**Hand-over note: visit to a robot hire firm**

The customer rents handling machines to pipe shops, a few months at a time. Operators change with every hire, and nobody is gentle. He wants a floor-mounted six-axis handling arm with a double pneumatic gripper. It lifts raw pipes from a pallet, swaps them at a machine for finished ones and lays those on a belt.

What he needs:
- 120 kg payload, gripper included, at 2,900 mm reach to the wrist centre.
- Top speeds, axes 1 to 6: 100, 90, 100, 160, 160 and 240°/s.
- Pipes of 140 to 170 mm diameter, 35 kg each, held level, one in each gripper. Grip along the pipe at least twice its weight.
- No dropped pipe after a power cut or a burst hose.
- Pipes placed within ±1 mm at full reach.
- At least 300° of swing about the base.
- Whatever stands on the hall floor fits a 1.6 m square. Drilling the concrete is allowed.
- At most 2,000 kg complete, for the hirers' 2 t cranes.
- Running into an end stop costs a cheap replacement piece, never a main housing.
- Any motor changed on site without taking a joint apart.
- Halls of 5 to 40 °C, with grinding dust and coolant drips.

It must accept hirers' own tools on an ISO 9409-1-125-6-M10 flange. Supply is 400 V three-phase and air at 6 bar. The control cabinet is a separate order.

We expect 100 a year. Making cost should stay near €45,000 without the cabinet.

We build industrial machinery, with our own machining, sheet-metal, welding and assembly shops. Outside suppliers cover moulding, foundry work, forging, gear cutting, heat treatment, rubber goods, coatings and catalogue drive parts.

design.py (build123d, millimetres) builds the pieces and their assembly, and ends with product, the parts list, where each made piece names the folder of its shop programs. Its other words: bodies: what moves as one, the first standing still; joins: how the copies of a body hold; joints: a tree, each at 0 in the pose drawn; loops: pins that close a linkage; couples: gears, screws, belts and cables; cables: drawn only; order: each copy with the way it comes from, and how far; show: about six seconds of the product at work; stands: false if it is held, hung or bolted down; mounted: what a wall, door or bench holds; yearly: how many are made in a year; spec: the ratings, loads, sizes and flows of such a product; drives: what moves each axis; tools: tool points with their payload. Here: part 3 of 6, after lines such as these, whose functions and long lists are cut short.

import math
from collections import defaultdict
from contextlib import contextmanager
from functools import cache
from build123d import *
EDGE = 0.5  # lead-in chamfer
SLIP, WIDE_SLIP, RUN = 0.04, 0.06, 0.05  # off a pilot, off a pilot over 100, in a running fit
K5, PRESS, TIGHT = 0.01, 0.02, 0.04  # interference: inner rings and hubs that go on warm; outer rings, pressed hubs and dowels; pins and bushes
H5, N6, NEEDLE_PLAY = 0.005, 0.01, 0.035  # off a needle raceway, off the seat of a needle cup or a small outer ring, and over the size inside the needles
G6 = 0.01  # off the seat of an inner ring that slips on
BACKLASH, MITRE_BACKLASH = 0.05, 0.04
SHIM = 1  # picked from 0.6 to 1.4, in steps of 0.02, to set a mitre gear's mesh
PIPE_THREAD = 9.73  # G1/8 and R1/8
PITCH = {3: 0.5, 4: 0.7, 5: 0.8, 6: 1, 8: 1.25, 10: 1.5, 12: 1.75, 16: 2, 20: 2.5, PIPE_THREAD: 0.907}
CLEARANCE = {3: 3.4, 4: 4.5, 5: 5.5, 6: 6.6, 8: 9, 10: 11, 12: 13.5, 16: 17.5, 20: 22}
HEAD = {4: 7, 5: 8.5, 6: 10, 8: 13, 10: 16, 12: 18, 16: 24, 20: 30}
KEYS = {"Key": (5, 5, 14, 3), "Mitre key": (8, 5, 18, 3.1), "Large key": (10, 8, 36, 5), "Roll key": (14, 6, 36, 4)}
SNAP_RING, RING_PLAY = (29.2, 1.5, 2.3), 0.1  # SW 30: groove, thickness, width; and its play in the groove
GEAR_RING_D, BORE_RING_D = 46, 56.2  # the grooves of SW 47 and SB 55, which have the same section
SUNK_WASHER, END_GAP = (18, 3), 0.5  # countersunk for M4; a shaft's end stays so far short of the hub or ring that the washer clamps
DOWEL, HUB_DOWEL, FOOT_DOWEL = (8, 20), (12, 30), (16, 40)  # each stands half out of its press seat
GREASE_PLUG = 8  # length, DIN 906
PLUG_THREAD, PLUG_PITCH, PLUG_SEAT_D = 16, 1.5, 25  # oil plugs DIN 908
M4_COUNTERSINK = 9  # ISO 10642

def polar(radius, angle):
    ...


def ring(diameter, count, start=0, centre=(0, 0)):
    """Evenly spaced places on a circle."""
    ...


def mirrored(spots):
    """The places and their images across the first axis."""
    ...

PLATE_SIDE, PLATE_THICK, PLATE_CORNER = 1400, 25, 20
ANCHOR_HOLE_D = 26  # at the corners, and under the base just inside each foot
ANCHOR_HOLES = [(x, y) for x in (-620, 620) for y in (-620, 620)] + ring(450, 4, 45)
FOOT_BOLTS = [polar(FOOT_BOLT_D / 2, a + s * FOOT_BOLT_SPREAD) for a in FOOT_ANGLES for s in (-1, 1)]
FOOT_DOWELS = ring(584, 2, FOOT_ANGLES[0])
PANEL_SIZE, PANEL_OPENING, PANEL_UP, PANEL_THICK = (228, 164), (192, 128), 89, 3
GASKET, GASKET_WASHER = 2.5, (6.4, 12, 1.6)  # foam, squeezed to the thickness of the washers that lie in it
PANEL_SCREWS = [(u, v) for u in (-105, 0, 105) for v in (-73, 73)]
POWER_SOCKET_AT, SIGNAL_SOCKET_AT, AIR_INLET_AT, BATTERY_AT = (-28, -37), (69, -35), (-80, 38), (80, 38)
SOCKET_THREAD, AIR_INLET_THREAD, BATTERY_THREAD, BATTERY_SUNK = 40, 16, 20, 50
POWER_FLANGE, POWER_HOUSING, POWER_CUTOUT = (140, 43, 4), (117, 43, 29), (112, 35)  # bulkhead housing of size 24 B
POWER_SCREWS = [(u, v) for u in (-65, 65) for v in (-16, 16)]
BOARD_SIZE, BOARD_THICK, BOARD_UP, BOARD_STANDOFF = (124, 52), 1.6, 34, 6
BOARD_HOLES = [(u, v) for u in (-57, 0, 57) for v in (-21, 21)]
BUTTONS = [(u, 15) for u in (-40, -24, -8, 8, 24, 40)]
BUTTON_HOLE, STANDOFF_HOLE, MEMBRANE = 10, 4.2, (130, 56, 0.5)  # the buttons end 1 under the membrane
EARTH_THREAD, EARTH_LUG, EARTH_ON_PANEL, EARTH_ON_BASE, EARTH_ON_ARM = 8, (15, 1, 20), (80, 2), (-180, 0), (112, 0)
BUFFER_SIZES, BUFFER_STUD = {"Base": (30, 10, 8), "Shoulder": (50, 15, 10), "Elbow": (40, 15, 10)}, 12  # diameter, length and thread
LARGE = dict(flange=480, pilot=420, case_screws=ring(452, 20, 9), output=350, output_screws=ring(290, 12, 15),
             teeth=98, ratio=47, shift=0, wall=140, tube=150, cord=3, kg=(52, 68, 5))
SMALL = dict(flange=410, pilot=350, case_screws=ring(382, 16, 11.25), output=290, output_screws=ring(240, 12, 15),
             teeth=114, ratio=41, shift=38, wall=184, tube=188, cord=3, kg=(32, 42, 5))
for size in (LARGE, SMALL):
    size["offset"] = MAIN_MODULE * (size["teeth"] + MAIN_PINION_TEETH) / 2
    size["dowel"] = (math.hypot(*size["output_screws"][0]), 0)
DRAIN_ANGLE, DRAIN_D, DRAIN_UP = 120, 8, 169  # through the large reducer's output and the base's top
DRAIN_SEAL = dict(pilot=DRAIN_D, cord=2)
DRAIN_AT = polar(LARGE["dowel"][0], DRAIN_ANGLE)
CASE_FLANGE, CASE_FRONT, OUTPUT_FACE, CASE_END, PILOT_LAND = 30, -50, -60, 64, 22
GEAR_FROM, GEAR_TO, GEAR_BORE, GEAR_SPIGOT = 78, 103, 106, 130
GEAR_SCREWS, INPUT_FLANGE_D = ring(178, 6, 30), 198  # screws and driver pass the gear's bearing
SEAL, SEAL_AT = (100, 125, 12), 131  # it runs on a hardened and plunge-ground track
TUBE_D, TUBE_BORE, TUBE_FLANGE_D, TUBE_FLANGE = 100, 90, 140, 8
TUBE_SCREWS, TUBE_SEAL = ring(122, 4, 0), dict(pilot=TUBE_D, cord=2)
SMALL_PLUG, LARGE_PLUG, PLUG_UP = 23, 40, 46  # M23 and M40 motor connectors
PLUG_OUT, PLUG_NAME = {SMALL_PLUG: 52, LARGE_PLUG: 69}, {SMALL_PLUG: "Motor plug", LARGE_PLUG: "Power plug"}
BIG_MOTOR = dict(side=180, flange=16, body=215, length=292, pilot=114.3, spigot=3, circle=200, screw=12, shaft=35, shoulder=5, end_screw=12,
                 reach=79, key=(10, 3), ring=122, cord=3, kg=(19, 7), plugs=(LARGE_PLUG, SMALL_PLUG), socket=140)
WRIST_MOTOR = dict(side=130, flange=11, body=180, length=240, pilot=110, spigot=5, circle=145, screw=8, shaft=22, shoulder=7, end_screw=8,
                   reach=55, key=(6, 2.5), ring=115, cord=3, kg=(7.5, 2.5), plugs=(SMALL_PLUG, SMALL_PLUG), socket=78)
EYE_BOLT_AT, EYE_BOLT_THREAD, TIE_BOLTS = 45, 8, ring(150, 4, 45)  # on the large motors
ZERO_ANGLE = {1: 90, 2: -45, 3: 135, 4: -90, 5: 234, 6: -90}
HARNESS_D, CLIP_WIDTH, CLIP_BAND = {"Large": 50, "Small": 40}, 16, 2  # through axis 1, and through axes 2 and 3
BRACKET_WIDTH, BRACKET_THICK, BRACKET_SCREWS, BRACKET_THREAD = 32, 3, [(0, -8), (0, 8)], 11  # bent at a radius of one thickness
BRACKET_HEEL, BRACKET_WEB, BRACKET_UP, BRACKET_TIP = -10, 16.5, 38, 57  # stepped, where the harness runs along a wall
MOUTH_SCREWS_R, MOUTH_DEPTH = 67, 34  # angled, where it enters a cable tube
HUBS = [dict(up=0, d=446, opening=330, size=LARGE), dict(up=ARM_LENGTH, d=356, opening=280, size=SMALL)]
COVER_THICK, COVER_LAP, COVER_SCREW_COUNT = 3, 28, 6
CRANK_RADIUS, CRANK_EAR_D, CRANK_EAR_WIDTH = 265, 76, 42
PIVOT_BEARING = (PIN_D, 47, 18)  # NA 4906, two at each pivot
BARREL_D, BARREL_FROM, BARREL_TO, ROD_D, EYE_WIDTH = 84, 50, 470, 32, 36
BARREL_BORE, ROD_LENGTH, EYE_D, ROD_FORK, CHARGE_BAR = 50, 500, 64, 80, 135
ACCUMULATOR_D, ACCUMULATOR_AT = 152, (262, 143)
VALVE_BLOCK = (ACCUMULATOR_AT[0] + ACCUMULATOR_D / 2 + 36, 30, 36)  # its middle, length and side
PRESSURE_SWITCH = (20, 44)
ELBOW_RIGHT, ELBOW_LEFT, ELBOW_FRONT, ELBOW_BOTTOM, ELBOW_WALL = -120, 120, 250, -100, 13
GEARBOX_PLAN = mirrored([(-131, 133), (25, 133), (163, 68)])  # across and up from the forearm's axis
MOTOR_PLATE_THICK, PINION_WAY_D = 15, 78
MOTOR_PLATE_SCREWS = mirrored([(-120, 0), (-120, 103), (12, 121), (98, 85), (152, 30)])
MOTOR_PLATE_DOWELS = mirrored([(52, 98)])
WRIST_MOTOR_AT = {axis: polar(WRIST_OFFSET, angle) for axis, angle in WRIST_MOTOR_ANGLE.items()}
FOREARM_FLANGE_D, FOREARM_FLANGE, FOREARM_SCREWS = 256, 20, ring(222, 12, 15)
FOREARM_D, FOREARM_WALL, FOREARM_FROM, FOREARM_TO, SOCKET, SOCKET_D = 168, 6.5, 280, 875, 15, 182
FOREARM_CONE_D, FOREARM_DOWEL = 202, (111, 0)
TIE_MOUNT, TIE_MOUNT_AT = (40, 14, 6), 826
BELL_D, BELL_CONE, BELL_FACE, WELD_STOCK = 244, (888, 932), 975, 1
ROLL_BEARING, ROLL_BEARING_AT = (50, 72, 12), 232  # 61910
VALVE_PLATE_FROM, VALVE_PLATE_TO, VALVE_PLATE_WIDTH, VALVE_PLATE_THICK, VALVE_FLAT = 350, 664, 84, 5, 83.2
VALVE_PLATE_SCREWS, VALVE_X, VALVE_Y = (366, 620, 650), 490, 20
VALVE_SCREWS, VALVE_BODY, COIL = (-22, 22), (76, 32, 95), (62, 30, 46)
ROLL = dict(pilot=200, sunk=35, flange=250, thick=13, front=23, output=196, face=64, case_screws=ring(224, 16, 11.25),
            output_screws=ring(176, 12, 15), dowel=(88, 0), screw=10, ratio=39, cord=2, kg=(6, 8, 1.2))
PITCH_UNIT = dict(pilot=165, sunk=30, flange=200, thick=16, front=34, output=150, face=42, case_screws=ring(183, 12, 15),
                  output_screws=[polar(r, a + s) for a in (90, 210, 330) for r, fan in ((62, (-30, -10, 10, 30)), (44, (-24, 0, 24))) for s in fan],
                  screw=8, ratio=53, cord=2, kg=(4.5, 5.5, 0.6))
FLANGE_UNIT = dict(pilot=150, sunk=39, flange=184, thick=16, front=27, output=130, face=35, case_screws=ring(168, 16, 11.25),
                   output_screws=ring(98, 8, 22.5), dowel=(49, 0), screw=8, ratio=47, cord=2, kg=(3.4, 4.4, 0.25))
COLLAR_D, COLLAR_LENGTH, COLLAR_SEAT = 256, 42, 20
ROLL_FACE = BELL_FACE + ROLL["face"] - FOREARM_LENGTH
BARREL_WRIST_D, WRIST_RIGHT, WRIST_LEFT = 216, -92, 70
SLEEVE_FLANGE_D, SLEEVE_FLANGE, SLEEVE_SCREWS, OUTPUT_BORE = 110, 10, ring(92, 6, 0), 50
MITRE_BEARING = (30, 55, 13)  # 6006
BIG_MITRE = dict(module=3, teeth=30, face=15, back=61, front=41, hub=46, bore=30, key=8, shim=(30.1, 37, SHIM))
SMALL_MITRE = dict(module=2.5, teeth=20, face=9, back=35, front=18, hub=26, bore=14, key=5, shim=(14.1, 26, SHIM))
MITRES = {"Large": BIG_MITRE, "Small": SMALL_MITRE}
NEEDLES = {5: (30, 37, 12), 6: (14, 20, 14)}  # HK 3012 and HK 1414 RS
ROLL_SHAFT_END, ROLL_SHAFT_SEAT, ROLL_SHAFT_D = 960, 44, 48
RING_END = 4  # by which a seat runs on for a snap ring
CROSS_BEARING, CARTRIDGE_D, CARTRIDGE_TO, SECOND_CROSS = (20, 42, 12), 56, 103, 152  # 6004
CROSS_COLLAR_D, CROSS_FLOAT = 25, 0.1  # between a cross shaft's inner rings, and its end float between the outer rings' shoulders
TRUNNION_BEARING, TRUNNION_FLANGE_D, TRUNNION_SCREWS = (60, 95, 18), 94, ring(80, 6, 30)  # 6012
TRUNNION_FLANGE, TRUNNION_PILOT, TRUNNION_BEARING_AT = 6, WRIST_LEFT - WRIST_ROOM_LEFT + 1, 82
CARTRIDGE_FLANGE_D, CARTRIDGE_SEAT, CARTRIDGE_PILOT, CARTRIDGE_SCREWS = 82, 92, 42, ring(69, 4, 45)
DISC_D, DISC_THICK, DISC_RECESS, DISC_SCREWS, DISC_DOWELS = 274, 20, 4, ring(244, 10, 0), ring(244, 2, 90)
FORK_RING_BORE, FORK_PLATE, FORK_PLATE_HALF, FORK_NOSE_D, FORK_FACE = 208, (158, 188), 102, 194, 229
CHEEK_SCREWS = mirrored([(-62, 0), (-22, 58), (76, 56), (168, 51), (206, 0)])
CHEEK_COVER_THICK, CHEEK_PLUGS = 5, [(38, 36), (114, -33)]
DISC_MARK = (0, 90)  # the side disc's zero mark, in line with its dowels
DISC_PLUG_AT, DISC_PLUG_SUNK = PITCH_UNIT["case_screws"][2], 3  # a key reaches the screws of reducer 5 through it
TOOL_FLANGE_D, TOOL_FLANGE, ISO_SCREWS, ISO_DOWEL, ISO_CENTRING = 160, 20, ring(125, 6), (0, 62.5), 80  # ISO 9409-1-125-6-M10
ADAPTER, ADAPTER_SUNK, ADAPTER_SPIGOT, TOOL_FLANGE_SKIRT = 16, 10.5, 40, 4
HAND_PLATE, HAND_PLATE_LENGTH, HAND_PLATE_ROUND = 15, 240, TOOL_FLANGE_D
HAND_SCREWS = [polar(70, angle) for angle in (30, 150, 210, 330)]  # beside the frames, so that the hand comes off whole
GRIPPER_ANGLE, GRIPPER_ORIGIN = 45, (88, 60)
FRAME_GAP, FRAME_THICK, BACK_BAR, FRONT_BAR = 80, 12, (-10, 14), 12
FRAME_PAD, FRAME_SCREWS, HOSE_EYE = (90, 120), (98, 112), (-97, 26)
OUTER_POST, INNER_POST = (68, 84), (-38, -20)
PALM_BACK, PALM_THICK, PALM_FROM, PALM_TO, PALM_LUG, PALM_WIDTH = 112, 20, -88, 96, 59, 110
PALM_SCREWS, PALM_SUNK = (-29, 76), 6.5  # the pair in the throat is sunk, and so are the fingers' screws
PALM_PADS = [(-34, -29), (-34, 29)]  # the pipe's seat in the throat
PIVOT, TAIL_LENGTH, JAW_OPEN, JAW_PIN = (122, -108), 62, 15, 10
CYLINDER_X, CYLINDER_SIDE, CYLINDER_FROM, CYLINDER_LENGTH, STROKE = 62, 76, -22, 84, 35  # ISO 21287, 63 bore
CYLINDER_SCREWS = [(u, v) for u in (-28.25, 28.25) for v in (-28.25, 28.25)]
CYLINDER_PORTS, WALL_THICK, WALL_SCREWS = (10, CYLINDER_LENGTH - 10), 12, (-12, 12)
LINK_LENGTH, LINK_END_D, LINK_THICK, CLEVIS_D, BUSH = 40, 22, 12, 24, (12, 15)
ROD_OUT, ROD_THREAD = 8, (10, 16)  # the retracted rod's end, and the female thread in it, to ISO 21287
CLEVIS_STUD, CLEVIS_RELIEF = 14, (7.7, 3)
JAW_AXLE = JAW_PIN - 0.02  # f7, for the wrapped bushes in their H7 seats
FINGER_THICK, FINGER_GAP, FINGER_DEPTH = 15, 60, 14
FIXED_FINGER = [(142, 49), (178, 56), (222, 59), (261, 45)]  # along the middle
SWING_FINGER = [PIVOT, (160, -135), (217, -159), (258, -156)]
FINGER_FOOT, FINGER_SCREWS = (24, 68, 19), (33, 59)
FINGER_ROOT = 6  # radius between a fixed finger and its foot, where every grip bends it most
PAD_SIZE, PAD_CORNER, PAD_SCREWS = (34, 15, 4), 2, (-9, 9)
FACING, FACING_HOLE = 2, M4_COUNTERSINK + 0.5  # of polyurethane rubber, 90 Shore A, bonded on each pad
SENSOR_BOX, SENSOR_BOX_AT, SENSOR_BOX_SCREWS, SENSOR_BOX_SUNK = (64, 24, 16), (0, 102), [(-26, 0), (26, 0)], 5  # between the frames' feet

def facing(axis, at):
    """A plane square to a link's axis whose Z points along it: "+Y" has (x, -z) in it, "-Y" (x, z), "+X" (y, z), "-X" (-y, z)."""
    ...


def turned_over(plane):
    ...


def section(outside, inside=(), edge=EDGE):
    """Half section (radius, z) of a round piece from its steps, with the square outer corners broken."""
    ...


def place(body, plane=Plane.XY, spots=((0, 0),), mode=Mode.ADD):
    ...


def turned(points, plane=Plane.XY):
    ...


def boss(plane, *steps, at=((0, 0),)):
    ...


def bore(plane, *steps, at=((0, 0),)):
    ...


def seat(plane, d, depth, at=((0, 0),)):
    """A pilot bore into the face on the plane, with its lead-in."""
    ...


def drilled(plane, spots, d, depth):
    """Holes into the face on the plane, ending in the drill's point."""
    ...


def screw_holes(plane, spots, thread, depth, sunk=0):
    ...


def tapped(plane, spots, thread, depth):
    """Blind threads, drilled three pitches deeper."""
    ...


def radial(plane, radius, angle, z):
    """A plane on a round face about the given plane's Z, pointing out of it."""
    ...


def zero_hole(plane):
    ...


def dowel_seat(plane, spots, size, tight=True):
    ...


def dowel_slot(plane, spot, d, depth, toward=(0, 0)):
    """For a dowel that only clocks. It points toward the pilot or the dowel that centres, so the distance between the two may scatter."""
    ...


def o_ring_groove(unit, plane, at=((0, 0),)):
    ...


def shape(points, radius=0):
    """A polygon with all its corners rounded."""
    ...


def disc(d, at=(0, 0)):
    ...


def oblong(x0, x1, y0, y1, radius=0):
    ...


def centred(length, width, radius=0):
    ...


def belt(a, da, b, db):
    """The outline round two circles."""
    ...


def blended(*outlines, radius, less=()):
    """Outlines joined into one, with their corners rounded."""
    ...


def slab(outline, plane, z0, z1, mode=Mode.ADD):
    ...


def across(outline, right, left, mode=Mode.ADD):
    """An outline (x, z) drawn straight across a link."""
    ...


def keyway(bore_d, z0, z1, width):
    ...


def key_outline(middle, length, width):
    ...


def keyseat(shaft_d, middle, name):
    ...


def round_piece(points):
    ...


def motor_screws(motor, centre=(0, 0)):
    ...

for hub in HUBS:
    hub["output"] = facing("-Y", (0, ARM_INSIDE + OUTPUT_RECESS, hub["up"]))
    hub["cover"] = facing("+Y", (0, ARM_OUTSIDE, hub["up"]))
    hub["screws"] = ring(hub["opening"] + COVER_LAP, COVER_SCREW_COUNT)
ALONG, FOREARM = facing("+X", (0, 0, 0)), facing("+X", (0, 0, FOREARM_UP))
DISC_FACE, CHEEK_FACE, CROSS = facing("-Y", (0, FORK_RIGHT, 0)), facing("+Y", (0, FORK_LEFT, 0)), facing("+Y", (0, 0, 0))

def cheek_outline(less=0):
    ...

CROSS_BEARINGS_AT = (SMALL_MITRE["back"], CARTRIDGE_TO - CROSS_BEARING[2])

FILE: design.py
# The forearm is welded from these three; Z is measured from the elbow.
FOREARM_SLOT = (turned_over(Plane.XY.offset(ELBOW_FRONT)), FOREARM_DOWEL, DOWEL[0], DOWEL[1] / 2 + 2)


def forearm_flange_section():
    rear, face, mouth = ROLL_BEARING_AT + ROLL_BEARING[2] + 0.2, ELBOW_FRONT + FOREARM_FLANGE, FOREARM_FROM + SOCKET
    return section([(ROLL_BEARING[1] - PRESS - SLIP, rear, ELBOW_FRONT), (FOREARM_FLANGE_D, ELBOW_FRONT, face), (FOREARM_CONE_D, face, mouth, SOCKET_D)],
                   [(ROLL_BEARING[1] - 8, rear, ELBOW_FRONT + 10), (FOREARM_D - 2 * FOREARM_WALL, ELBOW_FRONT + 10, FOREARM_FROM), (FOREARM_D + 0.7, FOREARM_FROM, mouth)])


@cache
def make_forearm_flange():
    with BuildPart() as flange:
        turned(forearm_flange_section())
        screw_holes(Plane.XY.offset(ELBOW_FRONT + FOREARM_FLANGE), FOREARM_SCREWS, 10, FOREARM_FLANGE)
        dowel_slot(*FOREARM_SLOT)
    return flange.part


VALVE_SEAT = Plane((0, VALVE_FLAT, 0), (0, 0, 1), (0, 1, 0))


def tube_flats():
    """For the valve plate and the tie mount."""
    spans = (VALVE_PLATE_FROM, VALVE_PLATE_TO), (TIE_MOUNT_AT - TIE_MOUNT[0] / 2, TIE_MOUNT_AT + TIE_MOUNT[0] / 2)
    return [oblong(start - 4, end + 4, -19, 19, 11) for start, end in spans]


@cache
def make_forearm_tube():
    with BuildPart() as tube:
        turned(section([(FOREARM_D, FOREARM_FROM, FOREARM_TO)], [(FOREARM_D - 2 * FOREARM_WALL, FOREARM_FROM, FOREARM_TO)], 0))
        for flat in tube_flats():
            slab(flat, VALVE_SEAT, 0, 3, Mode.SUBTRACT)
        bore(VALVE_SEAT, (5, -FOREARM_WALL - 1, 0), at=[(x, 0) for x in (*VALVE_PLATE_SCREWS, TIE_MOUNT_AT)])
    return tube.part


def bell_section(stock=0):
    """Face and pilot keep some stock until the forearm is welded."""
    mouth, seat_at, hollow = FOREARM_TO - SOCKET, BELL_FACE - ROLL["sunk"] - 2, FOREARM_D - 2 * FOREARM_WALL
    return section([(SOCKET_D - 2 * EDGE, mouth, mouth + EDGE, SOCKET_D), (SOCKET_D, mouth + EDGE, BELL_CONE[0]), (SOCKET_D, *BELL_CONE, BELL_D),
                    (BELL_D, BELL_CONE[1], BELL_FACE + stock)],
                   [(FOREARM_D + 0.7, mouth, FOREARM_TO), (hollow, FOREARM_TO, BELL_CONE[0] + 6), (hollow, BELL_CONE[0] + 6, seat_at, ROLL["pilot"] - 2 * WELD_STOCK),
                    (ROLL["pilot"] - 2 * stock, seat_at, BELL_FACE + stock)], 0)


@cache
def make_forearm_bell():
    with BuildPart() as bell:
        turned(bell_section())
        seat(Plane.XY.offset(BELL_FACE), ROLL["pilot"], ROLL["sunk"])
        tapped(Plane.XY.offset(BELL_FACE), ROLL["case_screws"], 10, 25)
        zero_hole(radial(Plane.XY, BELL_D / 2, ZERO_ANGLE[4], BELL_FACE - 20))
    return bell.part


def collar_section():
    lip = COLLAR_LENGTH - 5
    return section([(COLLAR_D, 0, lip), (COLLAR_D, lip, COLLAR_LENGTH, COLLAR_D - 8)], [(ROLL["pilot"], 0, COLLAR_LENGTH)])


@cache
def make_collar():
    with BuildPart() as collar:
        turned(collar_section())
        screw_holes(Plane.XY.offset(COLLAR_LENGTH), ROLL["case_screws"], 10, COLLAR_LENGTH, COLLAR_LENGTH - COLLAR_SEAT)
    return collar.part


BORE_RING_AT = -BIG_MITRE["back"] - ROLL_FACE
BORE_RING_GROOVE = (BORE_RING_D, BORE_RING_AT, BORE_RING_AT + SNAP_RING[1] + RING_PLAY)


def bearing_sleeve_section():
    d, shoulder, end = MITRE_BEARING[1], BORE_RING_AT - MITRE_BEARING[2], BORE_RING_AT + RING_END
    return section([(OUTPUT_BORE - SLIP, -6, SHIM), (SLEEVE_FLANGE_D, SHIM, SLEEVE_FLANGE), (d + 15, SLEEVE_FLANGE, end)],
                   [(OUTPUT_BORE - 10, -6, shoulder - 8), (d - 7, shoulder - 8, shoulder), (d - PRESS, shoulder, end)])


@cache
def make_bearing_sleeve():
    """Warm aluminium lets go of the 6006, so a snap ring keeps it at its shoulder."""
    with BuildPart() as sleeve:
        turned(bearing_sleeve_section())
        bore(Plane.XY, BORE_RING_GROOVE)
        screw_holes(Plane.XY.offset(SLEEVE_FLANGE), SLEEVE_SCREWS, 6, SLEEVE_FLANGE)
    return sleeve.part


@cache
def make_sleeve_shim():
    """Two of these halves lie under the sleeve's flange, and move sleeve, 6006 and middle shaft to set the mesh of axis 5.
    With the flange's screws out they are changed from the side, and no gear is pulled."""
    half = (disc(SLEEVE_FLANGE_D) - disc(OUTPUT_BORE + 2)) & oblong(1, SLEEVE_FLANGE_D, -SLEEVE_FLANGE_D, SLEEVE_FLANGE_D)
    return plate(half, SHIM, (CLEARANCE[6], [spot for spot in SLEEVE_SCREWS if spot[0] > 0]))


def cross_shaft_bores():
    """The outer rings' load stands still, so they slip into H7 seats. The mitre gear's thrust holds the first against its shoulder."""
    (inner, outer), (_, d, width) = CROSS_BEARINGS_AT, CROSS_BEARING
    return [(d, inner, inner + width), (d - 6, inner + width, outer - CROSS_FLOAT), (d, outer - CROSS_FLOAT, CARTRIDGE_TO)]


def trunnion_section():
    flange, d = WRIST_LEFT + TRUNNION_FLANGE, TRUNNION_BEARING[0]
    return section([(CARTRIDGE_D - SLIP, CROSS_BEARINGS_AT[0], WRIST_LEFT), (TRUNNION_FLANGE_D, WRIST_LEFT, flange), (d + 8, flange, TRUNNION_BEARING_AT),
                    (d + K5, TRUNNION_BEARING_AT, CARTRIDGE_TO)], cross_shaft_bores())


@cache
def make_trunnion():
    with BuildPart() as trunnion:
        turned(trunnion_section())
        screw_holes(Plane.XY.offset(WRIST_LEFT + TRUNNION_FLANGE), TRUNNION_SCREWS, 5, TRUNNION_FLANGE)
    return trunnion.part


def cartridge_section():
    return section([(CARTRIDGE_D - SLIP, CROSS_BEARINGS_AT[0], CARTRIDGE_SEAT), (CARTRIDGE_FLANGE_D, CARTRIDGE_SEAT, CARTRIDGE_TO)], cross_shaft_bores())


@cache
def make_cartridge():
    with BuildPart() as cartridge:
        turned(cartridge_section())
        screw_holes(Plane.XY.offset(CARTRIDGE_TO), CARTRIDGE_SCREWS, 5, CARTRIDGE_TO - CARTRIDGE_SEAT, 5.5)
    return cartridge.part


DISC_SLOT = (Plane.XY.offset(DISC_THICK), DISC_DOWELS[1], 8, DISC_THICK, DISC_DOWELS[0])
TOOL_FLANGE_SLOT = (Plane.XY.offset(TOOL_FLANGE), FLANGE_UNIT["dowel"], DOWEL[0], TOOL_FLANGE)
ADAPTER_SLOT, HAND_PLATE_SLOT = ((Plane.XY.offset(thick), ISO_DOWEL, 10, thick) for thick in (ADAPTER, HAND_PLATE))


def side_disc_section():
    return section([(DISC_D, 0, DISC_THICK)], [(PITCH_UNIT["output"], 0, DISC_RECESS)], 1)


@cache
def make_side_disc():
    face = Plane.XY.offset(DISC_THICK)
    with BuildPart() as side:
        turned(side_disc_section())
        screw_holes(face, DISC_SCREWS + PITCH_UNIT["output_screws"], 8, DISC_THICK, 8.5)
        bore(face, (8, -DISC_THICK, 0), at=DISC_DOWELS[:1])
        dowel_slot(*DISC_SLOT)
        bore(face, (8, -DISC_THICK, 0))  # a jacking screw pushes the disc off its dowels here
        bore(face, (PLUG_THREAD, -DISC_THICK, -DISC_PLUG_SUNK), (PLUG_SEAT_D, -DISC_PLUG_SUNK, 0), at=[DISC_PLUG_AT])
        zero_hole(facing("+Z", (*DISC_MARK, DISC_THICK)))
    return side.part


def tool_flange_section():
    return section([(TOOL_FLANGE_D, -TOOL_FLANGE_SKIRT, TOOL_FLANGE)],
                   [(FLANGE_UNIT["output"], -TOOL_FLANGE_SKIRT, 0), (ISO_CENTRING - 20, 0, TOOL_FLANGE - 8), (ISO_CENTRING, TOOL_FLANGE - 8, TOOL_FLANGE)])


@cache
def make_tool_flange():
    """ISO 9409-1-125-6-M10."""
    face = Plane.XY.offset(TOOL_FLANGE)
    with BuildPart() as flange:
        turned(tool_flange_section())
        screw_holes(face, FLANGE_UNIT["output_screws"], 8, TOOL_FLANGE, 9)
        bore(face, (10, -TOOL_FLANGE - TOOL_FLANGE_SKIRT, 0), at=ISO_SCREWS)
        drilled(face, [ISO_DOWEL], 10 - PRESS, 12)
        dowel_slot(*TOOL_FLANGE_SLOT)
        zero_hole(radial(Plane.XY, TOOL_FLANGE_D / 2, ZERO_ANGLE[6], TOOL_FLANGE / 2))
    return flange.part


def adapter_section():
    return section([(ISO_CENTRING - SLIP, -6, 0), (TOOL_FLANGE_D, 0, ADAPTER), (ADAPTER_SPIGOT - SLIP, ADAPTER, ADAPTER + 6)], [(25, -6, ADAPTER + 6)])


@cache
def make_adapter():
    with BuildPart() as adapter:
        turned(adapter_section())
        screw_holes(Plane.XY.offset(ADAPTER), ISO_SCREWS, 10, ADAPTER, ADAPTER_SUNK)
        bore(Plane.XY, (8, 0, ADAPTER), at=HAND_SCREWS)
        dowel_slot(*ADAPTER_SLOT)
    return adapter.part


SPACER_LENGTH = (FINGER_GAP - LINK_THICK) / 2 - 0.5


def spacer_section():
    return section([(16, 0, SPACER_LENGTH)], [(JAW_PIN + 0.2, 0, SPACER_LENGTH)])


@cache
def make_spacer():
    return round_piece(spacer_section())


# ================================================================ plates
def plate(outline, thick, *holes):
    """A flat piece on Z = 0 with its holes (diameter, places)."""
    with BuildPart() as piece:
        slab(outline, Plane.XY, 0, thick)
        for d, spots in holes:
            bore(Plane.XY, (d, 0, thick), at=spots)
    return piece.part


@cache
def make_floor_plate():
    with BuildPart() as piece:
        add(plate(centred(PLATE_SIDE, PLATE_SIDE, PLATE_CORNER), PLATE_THICK, (20, FOOT_BOLTS), (FOOT_DOWEL[0] - PRESS, FOOT_DOWELS)))
        chamfer(piece.faces().sort_by(Axis.Z)[-1].outer_wire().edges(), EDGE)
        seat(Plane.XY.offset(PLATE_THICK), ANCHOR_HOLE_D, PLATE_THICK, ANCHOR_HOLES)
    return piece.part


STANDOFFS = [(u, BOARD_UP + v) for u, v in BOARD_HOLES]

SOCKETS = {"Signal socket": (SIGNAL_SOCKET_AT, SOCKET_THREAD), "Air inlet": (AIR_INLET_AT, AIR_INLET_THREAD), "Battery holder": (BATTERY_AT, BATTERY_THREAD)}


@cache
def make_panel():
    outline = centred(*PANEL_SIZE, 6) - Pos(*POWER_SOCKET_AT) * centred(*POWER_CUTOUT, 2)
    return plate(outline, PANEL_THICK, (CLEARANCE[6], PANEL_SCREWS), *((thread + 0.5, [spot]) for spot, thread in SOCKETS.values()),
                 (4, [(POWER_SOCKET_AT[0] + u, POWER_SOCKET_AT[1] + v) for u, v in POWER_SCREWS]), (STANDOFF_HOLE, STANDOFFS),
                 (BUTTON_HOLE, [(u, BOARD_UP + v) for u, v in BUTTONS]), (CLEARANCE[EARTH_THREAD], [EARTH_ON_PANEL]))


@cache
def make_gasket():
    return plate(centred(*PANEL_SIZE, 6) - centred(*PANEL_OPENING, 6), GASKET, (GASKET_WASHER[1], PANEL_SCREWS))


@cache
def make_membrane():
    return plate(centred(*MEMBRANE[:2], 4), MEMBRANE[2])


@cache
def make_board():
    return plate(centred(*BOARD_SIZE, 2), BOARD_THICK, (3.2, BOARD_HOLES))


def hub_cover(hub):
    return plate(disc(hub["opening"] + 2 * COVER_LAP), COVER_THICK, (CLEARANCE[6], hub["screws"]))


@cache
def make_shoulder_cover():
    return hub_cover(HUBS[0])


@cache
def make_elbow_cover():
    return hub_cover(HUBS[1])


@cache
def make_cheek_cover():
    return plate(cheek_outline(2), CHEEK_COVER_THICK, (CLEARANCE[5], CHEEK_SCREWS), (PIPE_THREAD, CHEEK_PLUGS))


MOTOR_PLATE_SLOT = (Plane.XY.offset(MOTOR_PLATE_THICK), MOTOR_PLATE_DOWELS[1], DOWEL[0], MOTOR_PLATE_THICK, MOTOR_PLATE_DOWELS[0])
WRIST_MOTOR_SCREWS = [spot for at in WRIST_MOTOR_AT.values() for spot in motor_screws(WRIST_MOTOR, at)]


@cache
def make_motor_plate():
    face, motors = Plane.XY.offset(MOTOR_PLATE_THICK), list(WRIST_MOTOR_AT.values())
    with BuildPart() as piece:
        slab(shape(GEARBOX_PLAN, 3), Plane.XY, 0, MOTOR_PLATE_THICK)
        seat(face, WRIST_MOTOR["pilot"], WRIST_MOTOR["spigot"] + 1, motors)
        o_ring_groove(WRIST_MOTOR, face, motors)
        bore(face, (PINION_WAY_D, -MOTOR_PLATE_THICK, 0), at=motors)
        bore(face, (WRIST_MOTOR["screw"], -MOTOR_PLATE_THICK, 0), at=WRIST_MOTOR_SCREWS)
        screw_holes(face, MOTOR_PLATE_SCREWS, 8, MOTOR_PLATE_THICK, 9)
        bore(face, (DOWEL[0], -MOTOR_PLATE_THICK, 0), at=MOTOR_PLATE_DOWELS[:1])
        dowel_slot(*MOTOR_PLATE_SLOT)
    return piece.part


VALVES_AT = [(VALVE_X, -VALVE_Y), (VALVE_X, VALVE_Y)]
VALVE_HOLES = [(x + u, y) for x, y in VALVES_AT for u in VALVE_SCREWS]


def countersunk(plane, spots, depth):
    cone = (M4_COUNTERSINK - CLEARANCE[4]) / 2
    bore(plane, (CLEARANCE[4], -depth, -cone), (CLEARANCE[4], -cone, 0, M4_COUNTERSINK), at=spots)


@cache
def make_valve_plate():
    half = VALVE_PLATE_WIDTH / 2
    outline = shape(mirrored([(VALVE_PLATE_FROM, 20), (VALVE_X - 70, half), (VALVE_X + 70, half), (VALVE_PLATE_TO, 20)]), 6)
    with BuildPart() as piece:
        add(plate(outline, VALVE_PLATE_THICK, (CLEARANCE[5], [(x, 0) for x in VALVE_PLATE_SCREWS])))
        countersunk(turned_over(Plane.XY), VALVE_HOLES, VALVE_PLATE_THICK)
    return piece.part


# The way (x, z) through the middle of each bracket's sheet, and the plane where its clip stands: on the tongue's face, with Z toward the tip.
MOUTH_FACE = MOUTH_SCREWS_R - HARNESS_D["Small"] / 2
BRACKET_WAYS = {name: [(x, z - BRACKET_THICK / 2) for x, z in corners] for name, corners in (
    ("Wall", [(BRACKET_HEEL, BRACKET_THICK), (BRACKET_WEB, BRACKET_THICK), (BRACKET_WEB, BRACKET_UP), (BRACKET_TIP, BRACKET_UP)]),
    ("Mouth", [(BRACKET_HEEL, BRACKET_THICK), (MOUTH_FACE - BRACKET_THICK / 2, BRACKET_THICK), (MOUTH_FACE - BRACKET_THICK / 2, -MOUTH_DEPTH)]))}
CLIP_SEATS = {"Wall": facing("+X", (BRACKET_TIP - CLIP_WIDTH, 0, BRACKET_UP)), "Mouth": Plane((MOUTH_FACE, 0, CLIP_WIDTH - MOUTH_DEPTH), (0, 1, 0), (0, 0, -1))}
BRACKET_CORNER = 5


def bent_bracket(name):
    corners = BRACKET_WAYS[name]
    with BuildPart() as bracket:
        with BuildSketch(Plane.XZ):
            with BuildLine():
                FilletPolyline(*corners, radius=1.5 * BRACKET_THICK)
            trace(line_width=BRACKET_THICK)
        extrude(amount=BRACKET_WIDTH / 2, both=True)
        tips = [(x, side * BRACKET_WIDTH / 2, z) for x, z in (corners[0], corners[-1]) for side in (-1, 1)]
        fillet([bracket.edges().sort_by_distance(tip)[0] for tip in tips], BRACKET_CORNER)
        screw_holes(Plane.XY.offset(BRACKET_THICK), BRACKET_SCREWS, 6, BRACKET_THICK)
    return bracket.part


@cache
def make_wall_bracket():
    return bent_bracket("Wall")


@cache
def make_mouth_bracket():
    return bent_bracket("Mouth")


# ================================================================ gripper
FRAME_MIDDLE = (FRAME_GAP + FRAME_THICK) / 2
FRAME_HOLES = [(u * FRAME_MIDDLE, v * z) for u in (-1, 1) for v in (-1, 1) for z in FRAME_SCREWS]
IN_HAND = Pos(*GRIPPER_ORIGIN) * Rot(0, 0, GRIPPER_ANGLE)
WALL_MIDDLE = CYLINDER_FROM - WALL_THICK / 2
TAIL = (PIVOT[0] + polar(TAIL_LENGTH, 180 - JAW_OPEN)[0], PIVOT[1] + polar(TAIL_LENGTH, 180 - JAW_OPEN)[1])
CLEVIS = (CYLINDER_X, TAIL[1] + math.sqrt(LINK_LENGTH ** 2 - (TAIL[0] - CYLINDER_X) ** 2))


@cache
def make_hand_plate():
    eye = (HOSE_EYE[0], 0)
    outline = blended(disc(HAND_PLATE_ROUND), centred(FRAME_GAP + 2 * FRAME_THICK + 4, HAND_PLATE_LENGTH), belt((0, 0), 2 * HOSE_EYE[1], eye, 2 * HOSE_EYE[1]), radius=4)
    with BuildPart() as piece:
        add(plate(outline, HAND_PLATE, (CLEARANCE[8], HAND_SCREWS), (ADAPTER_SPIGOT, [(0, 0)]), (HOSE_EYE[1], [eye]), (CLEARANCE[6], FRAME_HOLES),
                  (4, [(SENSOR_BOX_AT[0] + u, SENSOR_BOX_AT[1] + v) for u, v in SENSOR_BOX_SCREWS])))
        dowel_slot(*HAND_PLATE_SLOT)
    return piece.part


def frame_holes():
    """The frame's threads in one of its halves, each as a plane on the edge."""
    middle = FRAME_THICK / 2
    return ([facing("-X", (HAND_PLATE, z, middle)) for z in FRAME_SCREWS]
            + [Plane(IN_HAND * facing("+X", (PALM_BACK, y, middle)).location) for y in PALM_SCREWS])


@cache
def make_frame():
    bars = [oblong(*BACK_BAR, PIVOT[1], OUTER_POST[1]), oblong(BACK_BAR[0], PALM_BACK, INNER_POST[0], OUTER_POST[1])]
    window = oblong(BACK_BAR[1], PALM_BACK - FRONT_BAR, INNER_POST[1], OUTER_POST[0], 2)
    half = blended(*(IN_HAND * bar for bar in bars), oblong(HAND_PLATE, 3 * HAND_PLATE, *FRAME_PAD), less=[IN_HAND * window, oblong(0, 300, -100, 0)], radius=0)
    with BuildPart() as frame:
        slab(half, Plane.XY, 0, FRAME_THICK)
        for plane in frame_holes():
            tapped(plane, [(0, 0)], 6, 17)
        bore(Plane(IN_HAND), (CLEARANCE[6], 0, FRAME_THICK), at=[(CYLINDER_X + x, WALL_MIDDLE) for x in WALL_SCREWS])
        mirror(about=Plane.XZ)
    return frame.part


# The palm lies with its back on Z = 0: X along the gripper's Y, Y across.
THROAT_HOLES, HEEL_HOLES = ([(y, side * FRAME_MIDDLE) for side in (-1, 1)] for y in PALM_SCREWS)
PALM_SEATS = [facing("+Z", (*spot, PALM_THICK)) for spot in PALM_PADS]
PAD_HOLES, PAD_THREAD = [(u, 0) for u in PAD_SCREWS], 9.5
FINGER_HOLES = [(y, side * (FINGER_GAP + FINGER_THICK) / 2) for y in FINGER_SCREWS for side in (-1, 1)]


@cache
def make_palm():
    half = PALM_WIDTH / 2
    outline = shape(mirrored([(PIVOT[1] - 11, PALM_LUG / 2), (PALM_FROM, PALM_LUG / 2), (PALM_FROM, half), (PALM_TO, half)]), 3)
    with BuildPart() as palm:
        add(plate(outline, PALM_THICK, (CLEARANCE[6], HEEL_HOLES)))
        screw_holes(Plane.XY.offset(PALM_THICK), THROAT_HOLES, 6, PALM_THICK, PALM_SUNK)
        screw_holes(turned_over(Plane.XY), FINGER_HOLES, 6, PALM_THICK, PALM_SUNK)
        for plane in PALM_SEATS:
            tapped(plane, PAD_HOLES, 4, PAD_THREAD)
        bore(facing("+Y", (PIVOT[1], 0, PIVOT[0] - PALM_BACK)), (BUSH[0], -PALM_LUG / 2, PALM_LUG / 2))
    return palm.part


@cache
def make_cylinder_wall():
    with BuildPart() as wall:
        add(plate(centred(CYLINDER_SIDE, FRAME_GAP, 1), WALL_THICK, (CLEARANCE[8], CYLINDER_SCREWS), (CLEVIS_D + 3, [(0, 0)])))
        for way, side in (("+Y", 1), ("-Y", -1)):
            tapped(facing(way, (0, side * FRAME_GAP / 2, WALL_THICK / 2)), [(x, 0) for x in WALL_SCREWS], 6, 15)
    return wall.part


def pad_seats(middle, side):
    """Planes on the gripping faces of a finger's last two stretches."""
    seats = []
    for a, b in zip(middle[1:], middle[2:]):
        along = (Vector(b) - Vector(a)).normalized()
        inward = Vector(-along.Y, along.X) * side
        seats.append(Plane((Vector(a) + Vector(b)) / 2 + inward * FINGER_DEPTH / 2 + Vector(0, 0, FINGER_THICK / 2), along, inward))
    return seats


def finger_outline(middle, *more):
    return blended(*(belt(a, FINGER_DEPTH, b, FINGER_DEPTH) for a, b in zip(middle, middle[1:])), *more, radius=0)


FINGER_BACK = facing("-X", (PALM_BACK + PALM_THICK, 0, FINGER_THICK / 2))


@cache
def make_fixed_finger():
    root = FINGER_BACK.origin.X + FINGER_FOOT[2]
    foot = oblong(FINGER_BACK.origin.X, root, *FINGER_FOOT[:2], 2)
    with BuildPart() as finger:
        slab(finger_outline(FIXED_FINGER, foot), Plane.XY, 0, FINGER_THICK)
        fillet(finger.edges().filter_by(Axis.Z).sort_by_distance((root, FIXED_FINGER[0][1]))[:2], FINGER_ROOT)
        tapped(FINGER_BACK, [(-y, 0) for y in FINGER_SCREWS], 6, 13)
        for plane in pad_seats(FIXED_FINGER, -1):
            tapped(plane, PAD_HOLES, 4, PAD_THREAD)
    return finger.part


@cache
def make_swing_finger():
    hub = 2 * FINGER_DEPTH
    outline = finger_outline(SWING_FINGER[1:], belt(PIVOT, hub, SWING_FINGER[1], FINGER_DEPTH), belt(PIVOT, hub, TAIL, LINK_END_D))
    with BuildPart() as finger:
        add(plate(outline, FINGER_THICK, (JAW_AXLE - TIGHT, [PIVOT, TAIL])))
        for plane in pad_seats(SWING_FINGER, 1):
            tapped(plane, PAD_HOLES, 4, PAD_THREAD)
    return finger.part


@cache
def make_link():
    ends = [(0, 0), (LINK_LENGTH, 0)]
    return plate(belt(ends[0], LINK_END_D, ends[1], LINK_END_D), LINK_THICK, (JAW_PIN + RUN, ends))


@cache
def make_pad():
    with BuildPart() as pad:
        slab(centred(*PAD_SIZE[:2], PAD_CORNER), Plane.XY, 0, PAD_SIZE[2])
        countersunk(Plane.XY.offset(PAD_SIZE[2]), PAD_HOLES, PAD_SIZE[2])
    return pad.part


@cache
def make_facing():
    """The pad's screws go in through its holes, and lie under its face."""
    return plate(centred(*PAD_SIZE[:2], PAD_CORNER), FACING, (FACING_HOLE, PAD_HOLES))


# The clevis lies in the cylinder's frame: Z runs from the barrel's face to the rear. It is shorter than a standard one, so that the jaw opens fully.
CLEVIS_PIN = CLEVIS[1] - CYLINDER_FROM
CLEVIS_TIP, CLEVIS_FLOOR, CLEVIS_SLOT = round(CLEVIS_PIN) - 11, round(CLEVIS_PIN) + LINK_END_D / 2 + 1.5, LINK_THICK + 0.4


def clevis_section():
    return section([(CLEVIS_D, CLEVIS_TIP, -ROD_OUT), (ROD_THREAD[0], -ROD_OUT, CLEVIS_STUD - ROD_OUT)], edge=1)


@cache
def make_clevis():
    relief_d, relief = CLEVIS_RELIEF
    with BuildPart() as clevis:
        turned(clevis_section())
        place(bush(relief_d, CLEVIS_D, relief), Plane.XY.offset(-ROD_OUT), mode=Mode.SUBTRACT)
        slab(centred(2 * CLEVIS_D, CLEVIS_SLOT), Plane.XY, CLEVIS_TIP, CLEVIS_FLOOR, Mode.SUBTRACT)
        bore(facing("+Y", (0, 0, CLEVIS_PIN)), (JAW_PIN - PRESS, -CLEVIS_D, CLEVIS_D))
    return clevis.part


# ================================================================ bought pieces
def hexagon(flats):
    return shape(ring(flats / math.cos(math.radians(30)), 6))


def threads(plane, spots, d, depth, pitch=None, male=False):
    """The list of a bought piece's threads, which run into the face on the plane."""
    return [{"male": male, "d": d, "pitch": pitch or PITCH[d], "from": list(plane.from_local_coords((u, v, 0))), "to": list(plane.from_local_coords((u, v, -depth)))}
            for u, v in spots]


@cache
def cap_screw(d, length):
    with BuildPart() as screw:
        turned(section([(d, -length, 0), (HEAD[d], 0, d)], edge=min(0.1 * d, 0.6)))
        slab(hexagon({4: 3, 5: 4, 6: 5, 8: 6, 10: 8, 12: 10, 16: 14}[d]), Plane.XY, 0.45 * d, d, Mode.SUBTRACT)
    return screw.part


@cache
def countersunk_screw(length):
    with BuildPart() as screw:
        boss(Plane.XY, (4, -length, -2.48), (4, -2.48, 0, 8.96))
        slab(hexagon(2.5), Plane.XY, -1.8, 0, Mode.SUBTRACT)
    return screw.part


@cache
def pan_screw(length):
    return round_piece(section([(3, -length, 0), (5.6, 0, 1), (5.6, 1, 2.4, 3.2)], edge=0))


@cache
def set_screw(d, length):
    with BuildPart() as screw:
        turned(section([(d, -length, 0)]))
        slab(hexagon(d / 2), Plane.XY, -d / 2, 0, Mode.SUBTRACT)
    return screw.part


@cache
def hexagon_bolt(d, length):
    with BuildPart() as bolt:
        boss(Plane.XY, (d, -length, 0))
        slab(hexagon(HEAD[d]), Plane.XY, 0, 12.5)
    return bolt.part


@cache
def bush(bore_d, d, length):
    return round_piece(section([(d, 0, length)], [(bore_d, 0, length)], 0))


def needle_cup(axis):
    """The needles are drawn as one with their cup"""
    d, outside, width = NEEDLES[axis]
    return bush(d + NEEDLE_PLAY, outside, width)


@cache
def snap_ring(bore_d):
    _, thick, width = SNAP_RING
    return plate(disc(bore_d + 2 * width) - disc(bore_d) - oblong(0, bore_d, -width, width), thick)


@cache
def sunk_washer():
    d, thick = SUNK_WASHER
    with BuildPart() as washer:
        boss(Plane.XY, (d, 0, thick))
        countersunk(Plane.XY.offset(thick), [(0, 0)], thick)
    return washer.part


@cache
def dowel(d, length):
    return round_piece(section([(d, 0, length)], edge=0.1 * d))


@cache
def parallel_key(name):
    width, height, length, _ = KEYS[name]
    with BuildPart() as key:
        slab(key_outline(0, length, width), Plane.YZ, 0, height)
    return key.part


@cache
def bearing_ring(size, outer):
    d, outside, width = size
    track = races(d + 0.32 * (outside - d), 0, width, 0.3 * width, 0.7 * width, 0.3 * (outside - d), 0.06 * outer)
    return round_piece(section([(outside, 0, width)], track, 0) if outer else section(track, [(d, 0, width)], 0))


@cache
def lip_seal():
    d, outside, width = SEAL
    return round_piece([(d / 2 - 0.3, 2), (d / 2 + 2, 2), (d / 2 + 3, width - 3), (outside / 2 - 3, width - 3), (outside / 2 - 3, 0), (outside / 2, 0),
                        (outside / 2, width), (d / 2 + 1, width), (d / 2 - 0.3, 4)])


@cache
def o_ring(bore_d, cord):
    with BuildPart() as seal:
        Torus((bore_d + cord) / 2, cord / 2)
    return seal.part


@cache
def oil_plug():
    with BuildPart() as plug:
        turned(section([(PLUG_THREAD, -12, 0), (21, 0, 3)]))
        slab(hexagon(8), Plane.XY, -4.5, 3, Mode.SUBTRACT)
    return plug.part


@cache
def grease_plug():
    with BuildPart() as plug:
        turned(section([(PIPE_THREAD, -GREASE_PLUG, 0)]))
        slab(hexagon(5), Plane.XY, -4, 0, Mode.SUBTRACT)
    return plug.part


@cache
def breather():
    """Its sintered core is drawn as one with it"""
    with BuildPart() as plug:
        add(grease_plug())
        bore(Plane.XY, (4, -GREASE_PLUG, -5.5))
    return plug.part


@cache
def eye_bolt():
    with BuildPart() as bolt:
        boss(Plane.XY, (EYE_BOLT_THREAD, -13, 0), (20, 0, 3), (20, 3, 6, 12))
        with Locations((0, 0, 18)):
            Torus(14, 4, rotation=(90, 0, 0))
    return bolt.part


@cache
def buffer(name):
    d, length, thread = BUFFER_SIZES[name]
    return round_piece(section([(thread, -BUFFER_STUD, 0), (d, 0, length)], edge=1))


# ---------------------------------------------------------------- reducers: case, output and input
def races(d, z0, z1, low, high, step, play=0):
    return [(d + play, z0, low - play / 2), (d + step + play, low - play / 2, high + play / 2), (d + play, high + play / 2, z1)]


@cache
def main_case(large):
    size = LARGE if large else SMALL
    with BuildPart() as case:
        turned(section([(size["pilot"], CASE_FRONT, -CASE_FLANGE), (size["flange"], -CASE_FLANGE, 0), (size["pilot"] - WIDE_SLIP, 0, CASE_END)],
                       races(size["output"] - WIDE_SLIP, CASE_FRONT, CASE_END, -36, 50, 24, 0.1), 1))
        screw_holes(Plane.XY, size["case_screws"], 12, CASE_FLANGE)
        o_ring_groove(size, Plane.XY)
    return case.part


MAIN_OUTPUT = turned_over(Plane.XY.offset(OUTPUT_FACE))


@cache
def main_output(large):
    size = LARGE if large else SMALL
    with BuildPart() as output:
        turned(section(races(size["output"] - WIDE_SLIP, OUTPUT_FACE, CASE_END, -36, 50, 24),
                       [(TUBE_D, OUTPUT_FACE, CASE_FRONT), (TUBE_D + 4, CASE_FRONT, -1), *races(GEAR_SPIGOT, -1, CASE_END, 8, 50, 12, 0.1)]))
        tapped(MAIN_OUTPUT, size["output_screws"], 16, 28)
        tapped(MAIN_OUTPUT, TUBE_SCREWS, 6, 12)
        o_ring_groove(TUBE_SEAL, MAIN_OUTPUT)
        dowel_seat(MAIN_OUTPUT, [size["dowel"]], HUB_DOWEL)
        if large:
            bore(Plane.XY, (DRAIN_D, OUTPUT_FACE, CASE_END), at=[DRAIN_AT])
            o_ring_groove(DRAIN_SEAL, MAIN_OUTPUT, [(DRAIN_AT[0], -DRAIN_AT[1])])
    return output.part


@cache
def main_input(large):
    face = GEAR_FROM + (LARGE if large else SMALL)["shift"]
    with BuildPart() as sleeve:
        turned(section([*races(GEAR_SPIGOT, 0, face - 11, 8, 50, 12), (INPUT_FLANGE_D, face - 11, face), (GEAR_SPIGOT - SLIP, face, face + 3.5)], [(GEAR_BORE, 0, face + 3.5)]))
        bore(Plane.XY.offset(face), (8, -11, 0), at=GEAR_SCREWS)
    return sleeve.part


WRIST_UNITS = {4: ROLL, 5: PITCH_UNIT, 6: FLANGE_UNIT}
INPUT_D = {4: 70, 5: 38, 6: 26}
STUBS = {5: (BIG_MITRE, WRIST_RIGHT, 12, 28), 6: (SMALL_MITRE, SECOND_CROSS - FORK_FACE, 4, 11)}  # gear, its apex, end thread and its depth
STUB_KEYS = {axis: (mitre["bore"], (mitre["front"] + mitre["back"] - SHIM) / 2, name) for axis, mitre, name in ((5, BIG_MITRE, "Mitre key"), (6, SMALL_MITRE, "Key"))}


@cache
def wrist_case(axis):
    unit = WRIST_UNITS[axis]
    with BuildPart() as case:
        turned(section([(unit["pilot"] - WIDE_SLIP, -unit["sunk"], 0), (unit["flange"], 0, unit["thick"]), (unit["pilot"] - WIDE_SLIP, unit["thick"], unit["front"])],
                       races(unit["pilot"] - 28, -unit["sunk"], unit["front"], -20, 14, 12, 0.1)))
        screw_holes(Plane.XY.offset(unit["thick"]), unit["case_screws"], unit["screw"], unit["thick"])
        o_ring_groove(unit, turned_over(Plane.XY))
    return case.part


@cache
def wrist_output(axis):
    unit, way = WRIST_UNITS[axis], [(OUTPUT_BORE, 1, ROLL["face"])] if axis == 4 else []
    face, rim = Plane.XY.offset(unit["face"]), unit["front"] + 0.5
    with BuildPart() as output:
        turned(section([*races(unit["pilot"] - 28, -unit["sunk"], rim, -20, 14, 12), (unit["output"] - WIDE_SLIP, rim, unit["face"])],
                       [*races(INPUT_D[axis], -unit["sunk"], 1, -24, -8, 8, 0.1), *way]))
        tapped(face, unit["output_screws"], unit["screw"], 20)
        if "dowel" in unit:
            dowel_seat(face, [unit["dowel"]], DOWEL)
        if way:
            tapped(face, SLEEVE_SCREWS, 6, 13)
    return output.part


@cache
def roll_input():
    end, rear = ROLL_SHAFT_END - BELL_FACE, ROLL_SHAFT_END - ROLL_SHAFT_SEAT + 2 - BELL_FACE
    with BuildPart() as sleeve:
        turned(section(races(INPUT_D[4], rear, 0, -24, -8, 8), [(ROLL_SHAFT_D, rear, end + 1), (OUTPUT_BORE - 10, end + 1, 0)]))
        keyway(ROLL_SHAFT_D, rear, end, KEYS["Roll key"][0])
    return sleeve.part


def stub_thread(axis):
    """The thread in the end of a wrist reducer's input shaft: its face, place, size and depth."""
    mitre, apex, thread, depth = STUBS[axis]
    return turned_over(Plane.XY.offset(apex + mitre["front"] + END_GAP)), [(0, 0)], thread, depth


@cache
def stub_input(axis):
    """The input shaft of a wrist reducer. Its keyed mitre gear slips on, and a screw in the end clamps it: no press pushes on the reducer's bearings."""
    (mitre, apex, _, _), (d, middle, name) = STUBS[axis], STUB_KEYS[axis]
    tip, shoulder = apex + mitre["front"] + END_GAP, apex + mitre["back"]
    with BuildPart() as shaft:
        turned(section([(d - G6, tip, shoulder), *races(INPUT_D[axis], shoulder, 0, -24, -8, 8)]))
        tapped(*stub_thread(axis))
        keyseat(d, apex + middle, name)
    return shaft.part


@cache
def mitre_gear(name):
    """Straight teeth; the apex is the origin, and a tooth and the keyway stand on X."""
    m = MITRES[name]
    back = m["back"] - SHIM
    module, count, pitch = m["module"], m["teeth"], m["module"] * m["teeth"] / 2
    cone = pitch * math.sqrt(2)
    small_end = 1 - m["face"] / cone
    on_back = lambda h, k=1: (k * (pitch + h / math.sqrt(2)), k * (pitch - h / math.sqrt(2)))
    heel = on_back(-2.6 * module)
    involute = lambda r: math.tan(a := math.acos(min(cone * math.cos(math.radians(20)) / r, 1))) - a
    half_gap = lambda r: (math.pi * module / 2 + MITRE_BACKLASH) / (2 * cone) - involute(cone) + involute(r)
    flank = [(r * math.cos(half_gap(r)) - cone, r * math.sin(half_gap(r))) for r in (cone + module * h for h in (-1.25, -0.6, 0, 0.6, 1.3))]
    gap = []
    for k in (small_end - 0.2, 1.02):
        sides = [[Vector(on_back(h, k)[0], side * k * w, on_back(h, k)[1]) for h, w in flank] for side in (1, -1)]
        gap.append(Face(Wire([Edge.make_spline(sides[0]), Edge.make_line(sides[0][-1], sides[1][-1]), Edge.make_spline(sides[1]), Edge.make_line(sides[1][0], sides[0][0])])))
    with BuildPart(mode=Mode.PRIVATE) as cutter:
        loft(gap, ruled=True)
    with BuildPart() as gear:
        turned([(m["bore"] / 2, m["front"]), (2 * small_end * pitch - m["front"], m["front"]), on_back(module, small_end), on_back(module), heel,
                (m["hub"] / 2, heel[1]), (m["hub"] / 2, back), (m["bore"] / 2, back)])
        place(cutter.part, spots=[Rot(0, 0, 360 * (k + 0.5) / count) for k in range(count)], mode=Mode.SUBTRACT)
        keyway(m["bore"], m["front"], back, m["key"])
    return gear.part


# ---------------------------------------------------------------- servo motors: Z runs from the flange to the rear, the sockets stand on X
MOTORS = {"Main": BIG_MOTOR, "Wrist": WRIST_MOTOR}
for motor in MOTORS.values():
    motor["brake"] = (motor["body"] - 40, (motor["body"] + motor["length"]) / 2 - 6)
    motor["sockets"] = [facing("+X", (motor["side"] / 2 + 22, 0, motor["socket"])), facing("+X", (motor["ring"] / 2 + 26, 0, motor["length"] - 19))]
MOTOR_EYE = facing("+X", (BIG_MOTOR["side"] / 2 - 2, 0, EYE_BOLT_AT))


def shaft_thread(motor):
    """The centre hole DIN 332 D in the shaft's end: its face, place, size and depth."""
    return turned_over(Plane.XY.offset(-motor["reach"])), [(0, 0)], motor["end_screw"], {8: 19, 12: 28}[motor["end_screw"]]


def motor_outline(motor, less):
    corner, screw = motor["side"] / math.sqrt(2) - 8, motor["circle"] / 2 - HEAD[motor["screw"]] / 2 - 3
    return blended(centred(motor["side"] - less, motor["side"] - less), less=[disc(2 * (corner - screw), at) for at in ring(2 * corner, 4, 45)], radius=3)


def rotor_steps(motor, play=0):
    end = motor["brake"][0]
    return races(motor["shaft"] + 5, -motor["shoulder"], end, motor["flange"] + 22, end - 22, 0.55 * motor["side"] - motor["shaft"], play)


def motor_socket(motor, k):
    plane, d = motor["sockets"][k], motor["plugs"][k]
    slab(centred(d + 9, d + 9, 4), plane, -32, -12)
    boss(plane, (d, -12, 0))


@cache
def motor_stator(kind):
    motor = MOTORS[kind]
    with BuildPart() as stator:
        slab(centred(motor["side"], motor["side"], 12), Plane.XY, 0, motor["flange"])
        slab(motor_outline(motor, 4), Plane.XY, motor["flange"], motor["brake"][0])
        boss(Plane.XY, (motor["pilot"] - WIDE_SLIP, -motor["spigot"], 0))
        screw_holes(Plane.XY.offset(motor["flange"]), motor_screws(motor), motor["screw"], motor["flange"])
        motor_socket(motor, 0)
        bore(Plane.XY, *rotor_steps(motor, 0.1))
        if motor is BIG_MOTOR:
            tapped(MOTOR_EYE, [(0, 0)], EYE_BOLT_THREAD, 16)
    return stator.part


@cache
def motor_brake(kind):
    motor = MOTORS[kind]
    z0, z1 = motor["brake"]
    with BuildPart() as brake:
        slab(motor_outline(motor, 8), Plane.XY, z0, z1)
        chamfer(brake.faces().sort_by(Axis.Z)[-1].edges(), 2)
        if motor is BIG_MOTOR:
            place(cap_screw(6, 16), Plane.XY.offset(z1), TIE_BOLTS)
        bore(Plane.XY, *races(20, z0, z1, z0 + 20, z0 + 28, 0.5 * motor["side"], 0.4))
    return brake.part


@cache
def motor_encoder(kind):
    motor = MOTORS[kind]
    z0, z1 = motor["brake"][1], motor["length"]
    with BuildPart() as encoder:
        boss(Plane.XY, (motor["ring"], z0, z1))
        fillet(encoder.faces().sort_by(Axis.Z)[-1].edges(), 5)
        motor_socket(motor, 1)
        bore(Plane.XY, (22, z0, z0 + 12), (54, z0 + 12, z0 + 18))
    return encoder.part


@cache
def motor_rotor(kind):
    """Shaft with its key, magnets, brake disc and code disc."""
    motor = MOTORS[kind]
    (z0, z1), (width, rise), reach = motor["brake"], motor["key"], motor["reach"]
    with BuildPart() as rotor:
        turned(section([(motor["shaft"], -reach, -motor["shoulder"]), *rotor_steps(motor), *races(20, z0, z1 + 14, z0 + 20, z0 + 28, 0.5 * motor["side"]), (50, z1 + 14, z1 + 16)]))
        slab(key_outline(-reach / 2 - 4, reach - 16, width), Plane.YZ, 0, motor["shaft"] / 2 + rise)
        tapped(*shaft_thread(motor))
    return rotor.part


@cache
def angle_plug(d):
    """The cable leaves along X."""
    out = PLUG_OUT[d]
    with BuildPart() as plug:
        turned(section([(d + 5, -11, 10), (d + 2, 10, PLUG_UP + d / 2 + 0.5)], [(d, -11, 0)], 1.5))
        turned(section([(d, 0, out - 16), (d + 2, out - 16, out)], edge=1.5), facing("+X", (0, 0, PLUG_UP)))
    return plug.part


# ---------------------------------------------------------------- balancer: X runs from the anchor pin to the crank pin
SWITCH_PORT = facing("-Y", (VALVE_BLOCK[0], -VALVE_BLOCK[2] / 2, ACCUMULATOR_AT[1]))

@cache
def balancer_barrel():
    (x, up), (block, length, side) = ACCUMULATOR_AT, VALVE_BLOCK
    with BuildPart() as barrel:
        across(belt((0, 0), EYE_D, (BARREL_FROM, 0), EYE_D), -EYE_WIDTH / 2, EYE_WIDTH / 2)
        turned(section([(BARREL_D, BARREL_FROM, BARREL_TO - 40), (BARREL_D + 8, BARREL_TO - 40, BARREL_TO)], edge=2), ALONG)
        with Locations((x, 0, up)):
            Sphere(ACCUMULATOR_D / 2, rotation=(0, 90, 0))
        boss(facing("+X", (0, 0, up)), (ACCUMULATOR_D + 3, x - 3, x + 3), (40, x + 3, block - 20), (28, block - 20, block))
        across(Pos(block, up) * centred(length, side, 3), -side / 2, side / 2)
        boss(Plane.XY, (20, 0, up), (12, up, up + 36), at=[(block, 0)])
        across(oblong(x - 20, x + 20, 0, up - 60), -15, 15)
        bore(ALONG, (BARREL_BORE + RUN, BARREL_FROM + 35, BARREL_TO - 45), (ROD_D + RUN, BARREL_TO - 45, BARREL_TO))
        bore(CROSS, (PIVOT_BEARING[1] - PRESS, -EYE_WIDTH, EYE_WIDTH))
        tapped(SWITCH_PORT, [(0, 0)], PIPE_THREAD, GREASE_PLUG + 2)
    return barrel.part


@cache
def pressure_switch():
    d, length = PRESSURE_SWITCH
    with BuildPart() as switch:
        turned(section([(PIPE_THREAD, -GREASE_PLUG, 0), (d - 2, 0, length - 10), (10, length - 10, length)]))
        slab(hexagon(d - 1), Plane.XY, 0, 8)
    return switch.part


@cache
def balancer_rod():
    """Its origin is the crank pin."""
    root = CRANK_EAR_D / 2 + 22
    with BuildPart() as rod:
        across(blended(disc(EYE_D), oblong(-root - 16, 0, -EYE_D / 2, EYE_D / 2), radius=6), -ROD_FORK / 2, ROD_FORK / 2)
        across(oblong(-root, EYE_D, -EYE_D, EYE_D), -CRANK_EAR_WIDTH / 2 - 1, CRANK_EAR_WIDTH / 2 + 1, Mode.SUBTRACT)
        boss(ALONG, (BARREL_BORE, -ROD_LENGTH, 36 - ROD_LENGTH), (ROD_D, 36 - ROD_LENGTH, -root - 10))
        bore(CROSS, (PIVOT_BEARING[1] - PRESS, -ROD_FORK, ROD_FORK))
    return rod.part


# ---------------------------------------------------------------- connectors and pneumatics
@cache
def panel_socket(thread):
    """A bulkhead connector or air inlet; its collar bears on Z = 0."""
    return round_piece(section([(thread, -24, 0), (thread + 10, 0, 5), (thread, 5, 24)], [(thread - 8, 8, 24)]))


@cache
def power_socket():
    """Its flange bears on Z = 0."""
    with BuildPart() as socket:
        add(plate(centred(*POWER_FLANGE[:2], 3), POWER_FLANGE[2], (CLEARANCE[4], POWER_SCREWS)))
        slab(centred(*POWER_HOUSING[:2], 4), Plane.XY, 0, POWER_HOUSING[2])
        slab(centred(POWER_CUTOUT[0] - 2, POWER_CUTOUT[1] - 2, 2), Plane.XY, -24, 0)
        slab(centred(*POWER_CUTOUT, 2), Plane.XY, 12, POWER_HOUSING[2], Mode.SUBTRACT)
    return socket.part


@cache
def battery_holder():
    """The cell comes out through the screw cap; cell and cap are drawn as one with the holder"""
    return round_piece(section([(BATTERY_THREAD, -BATTERY_SUNK, 0), (BATTERY_THREAD + 6, 0, 4), (BATTERY_THREAD + 2, 4, 16)]))
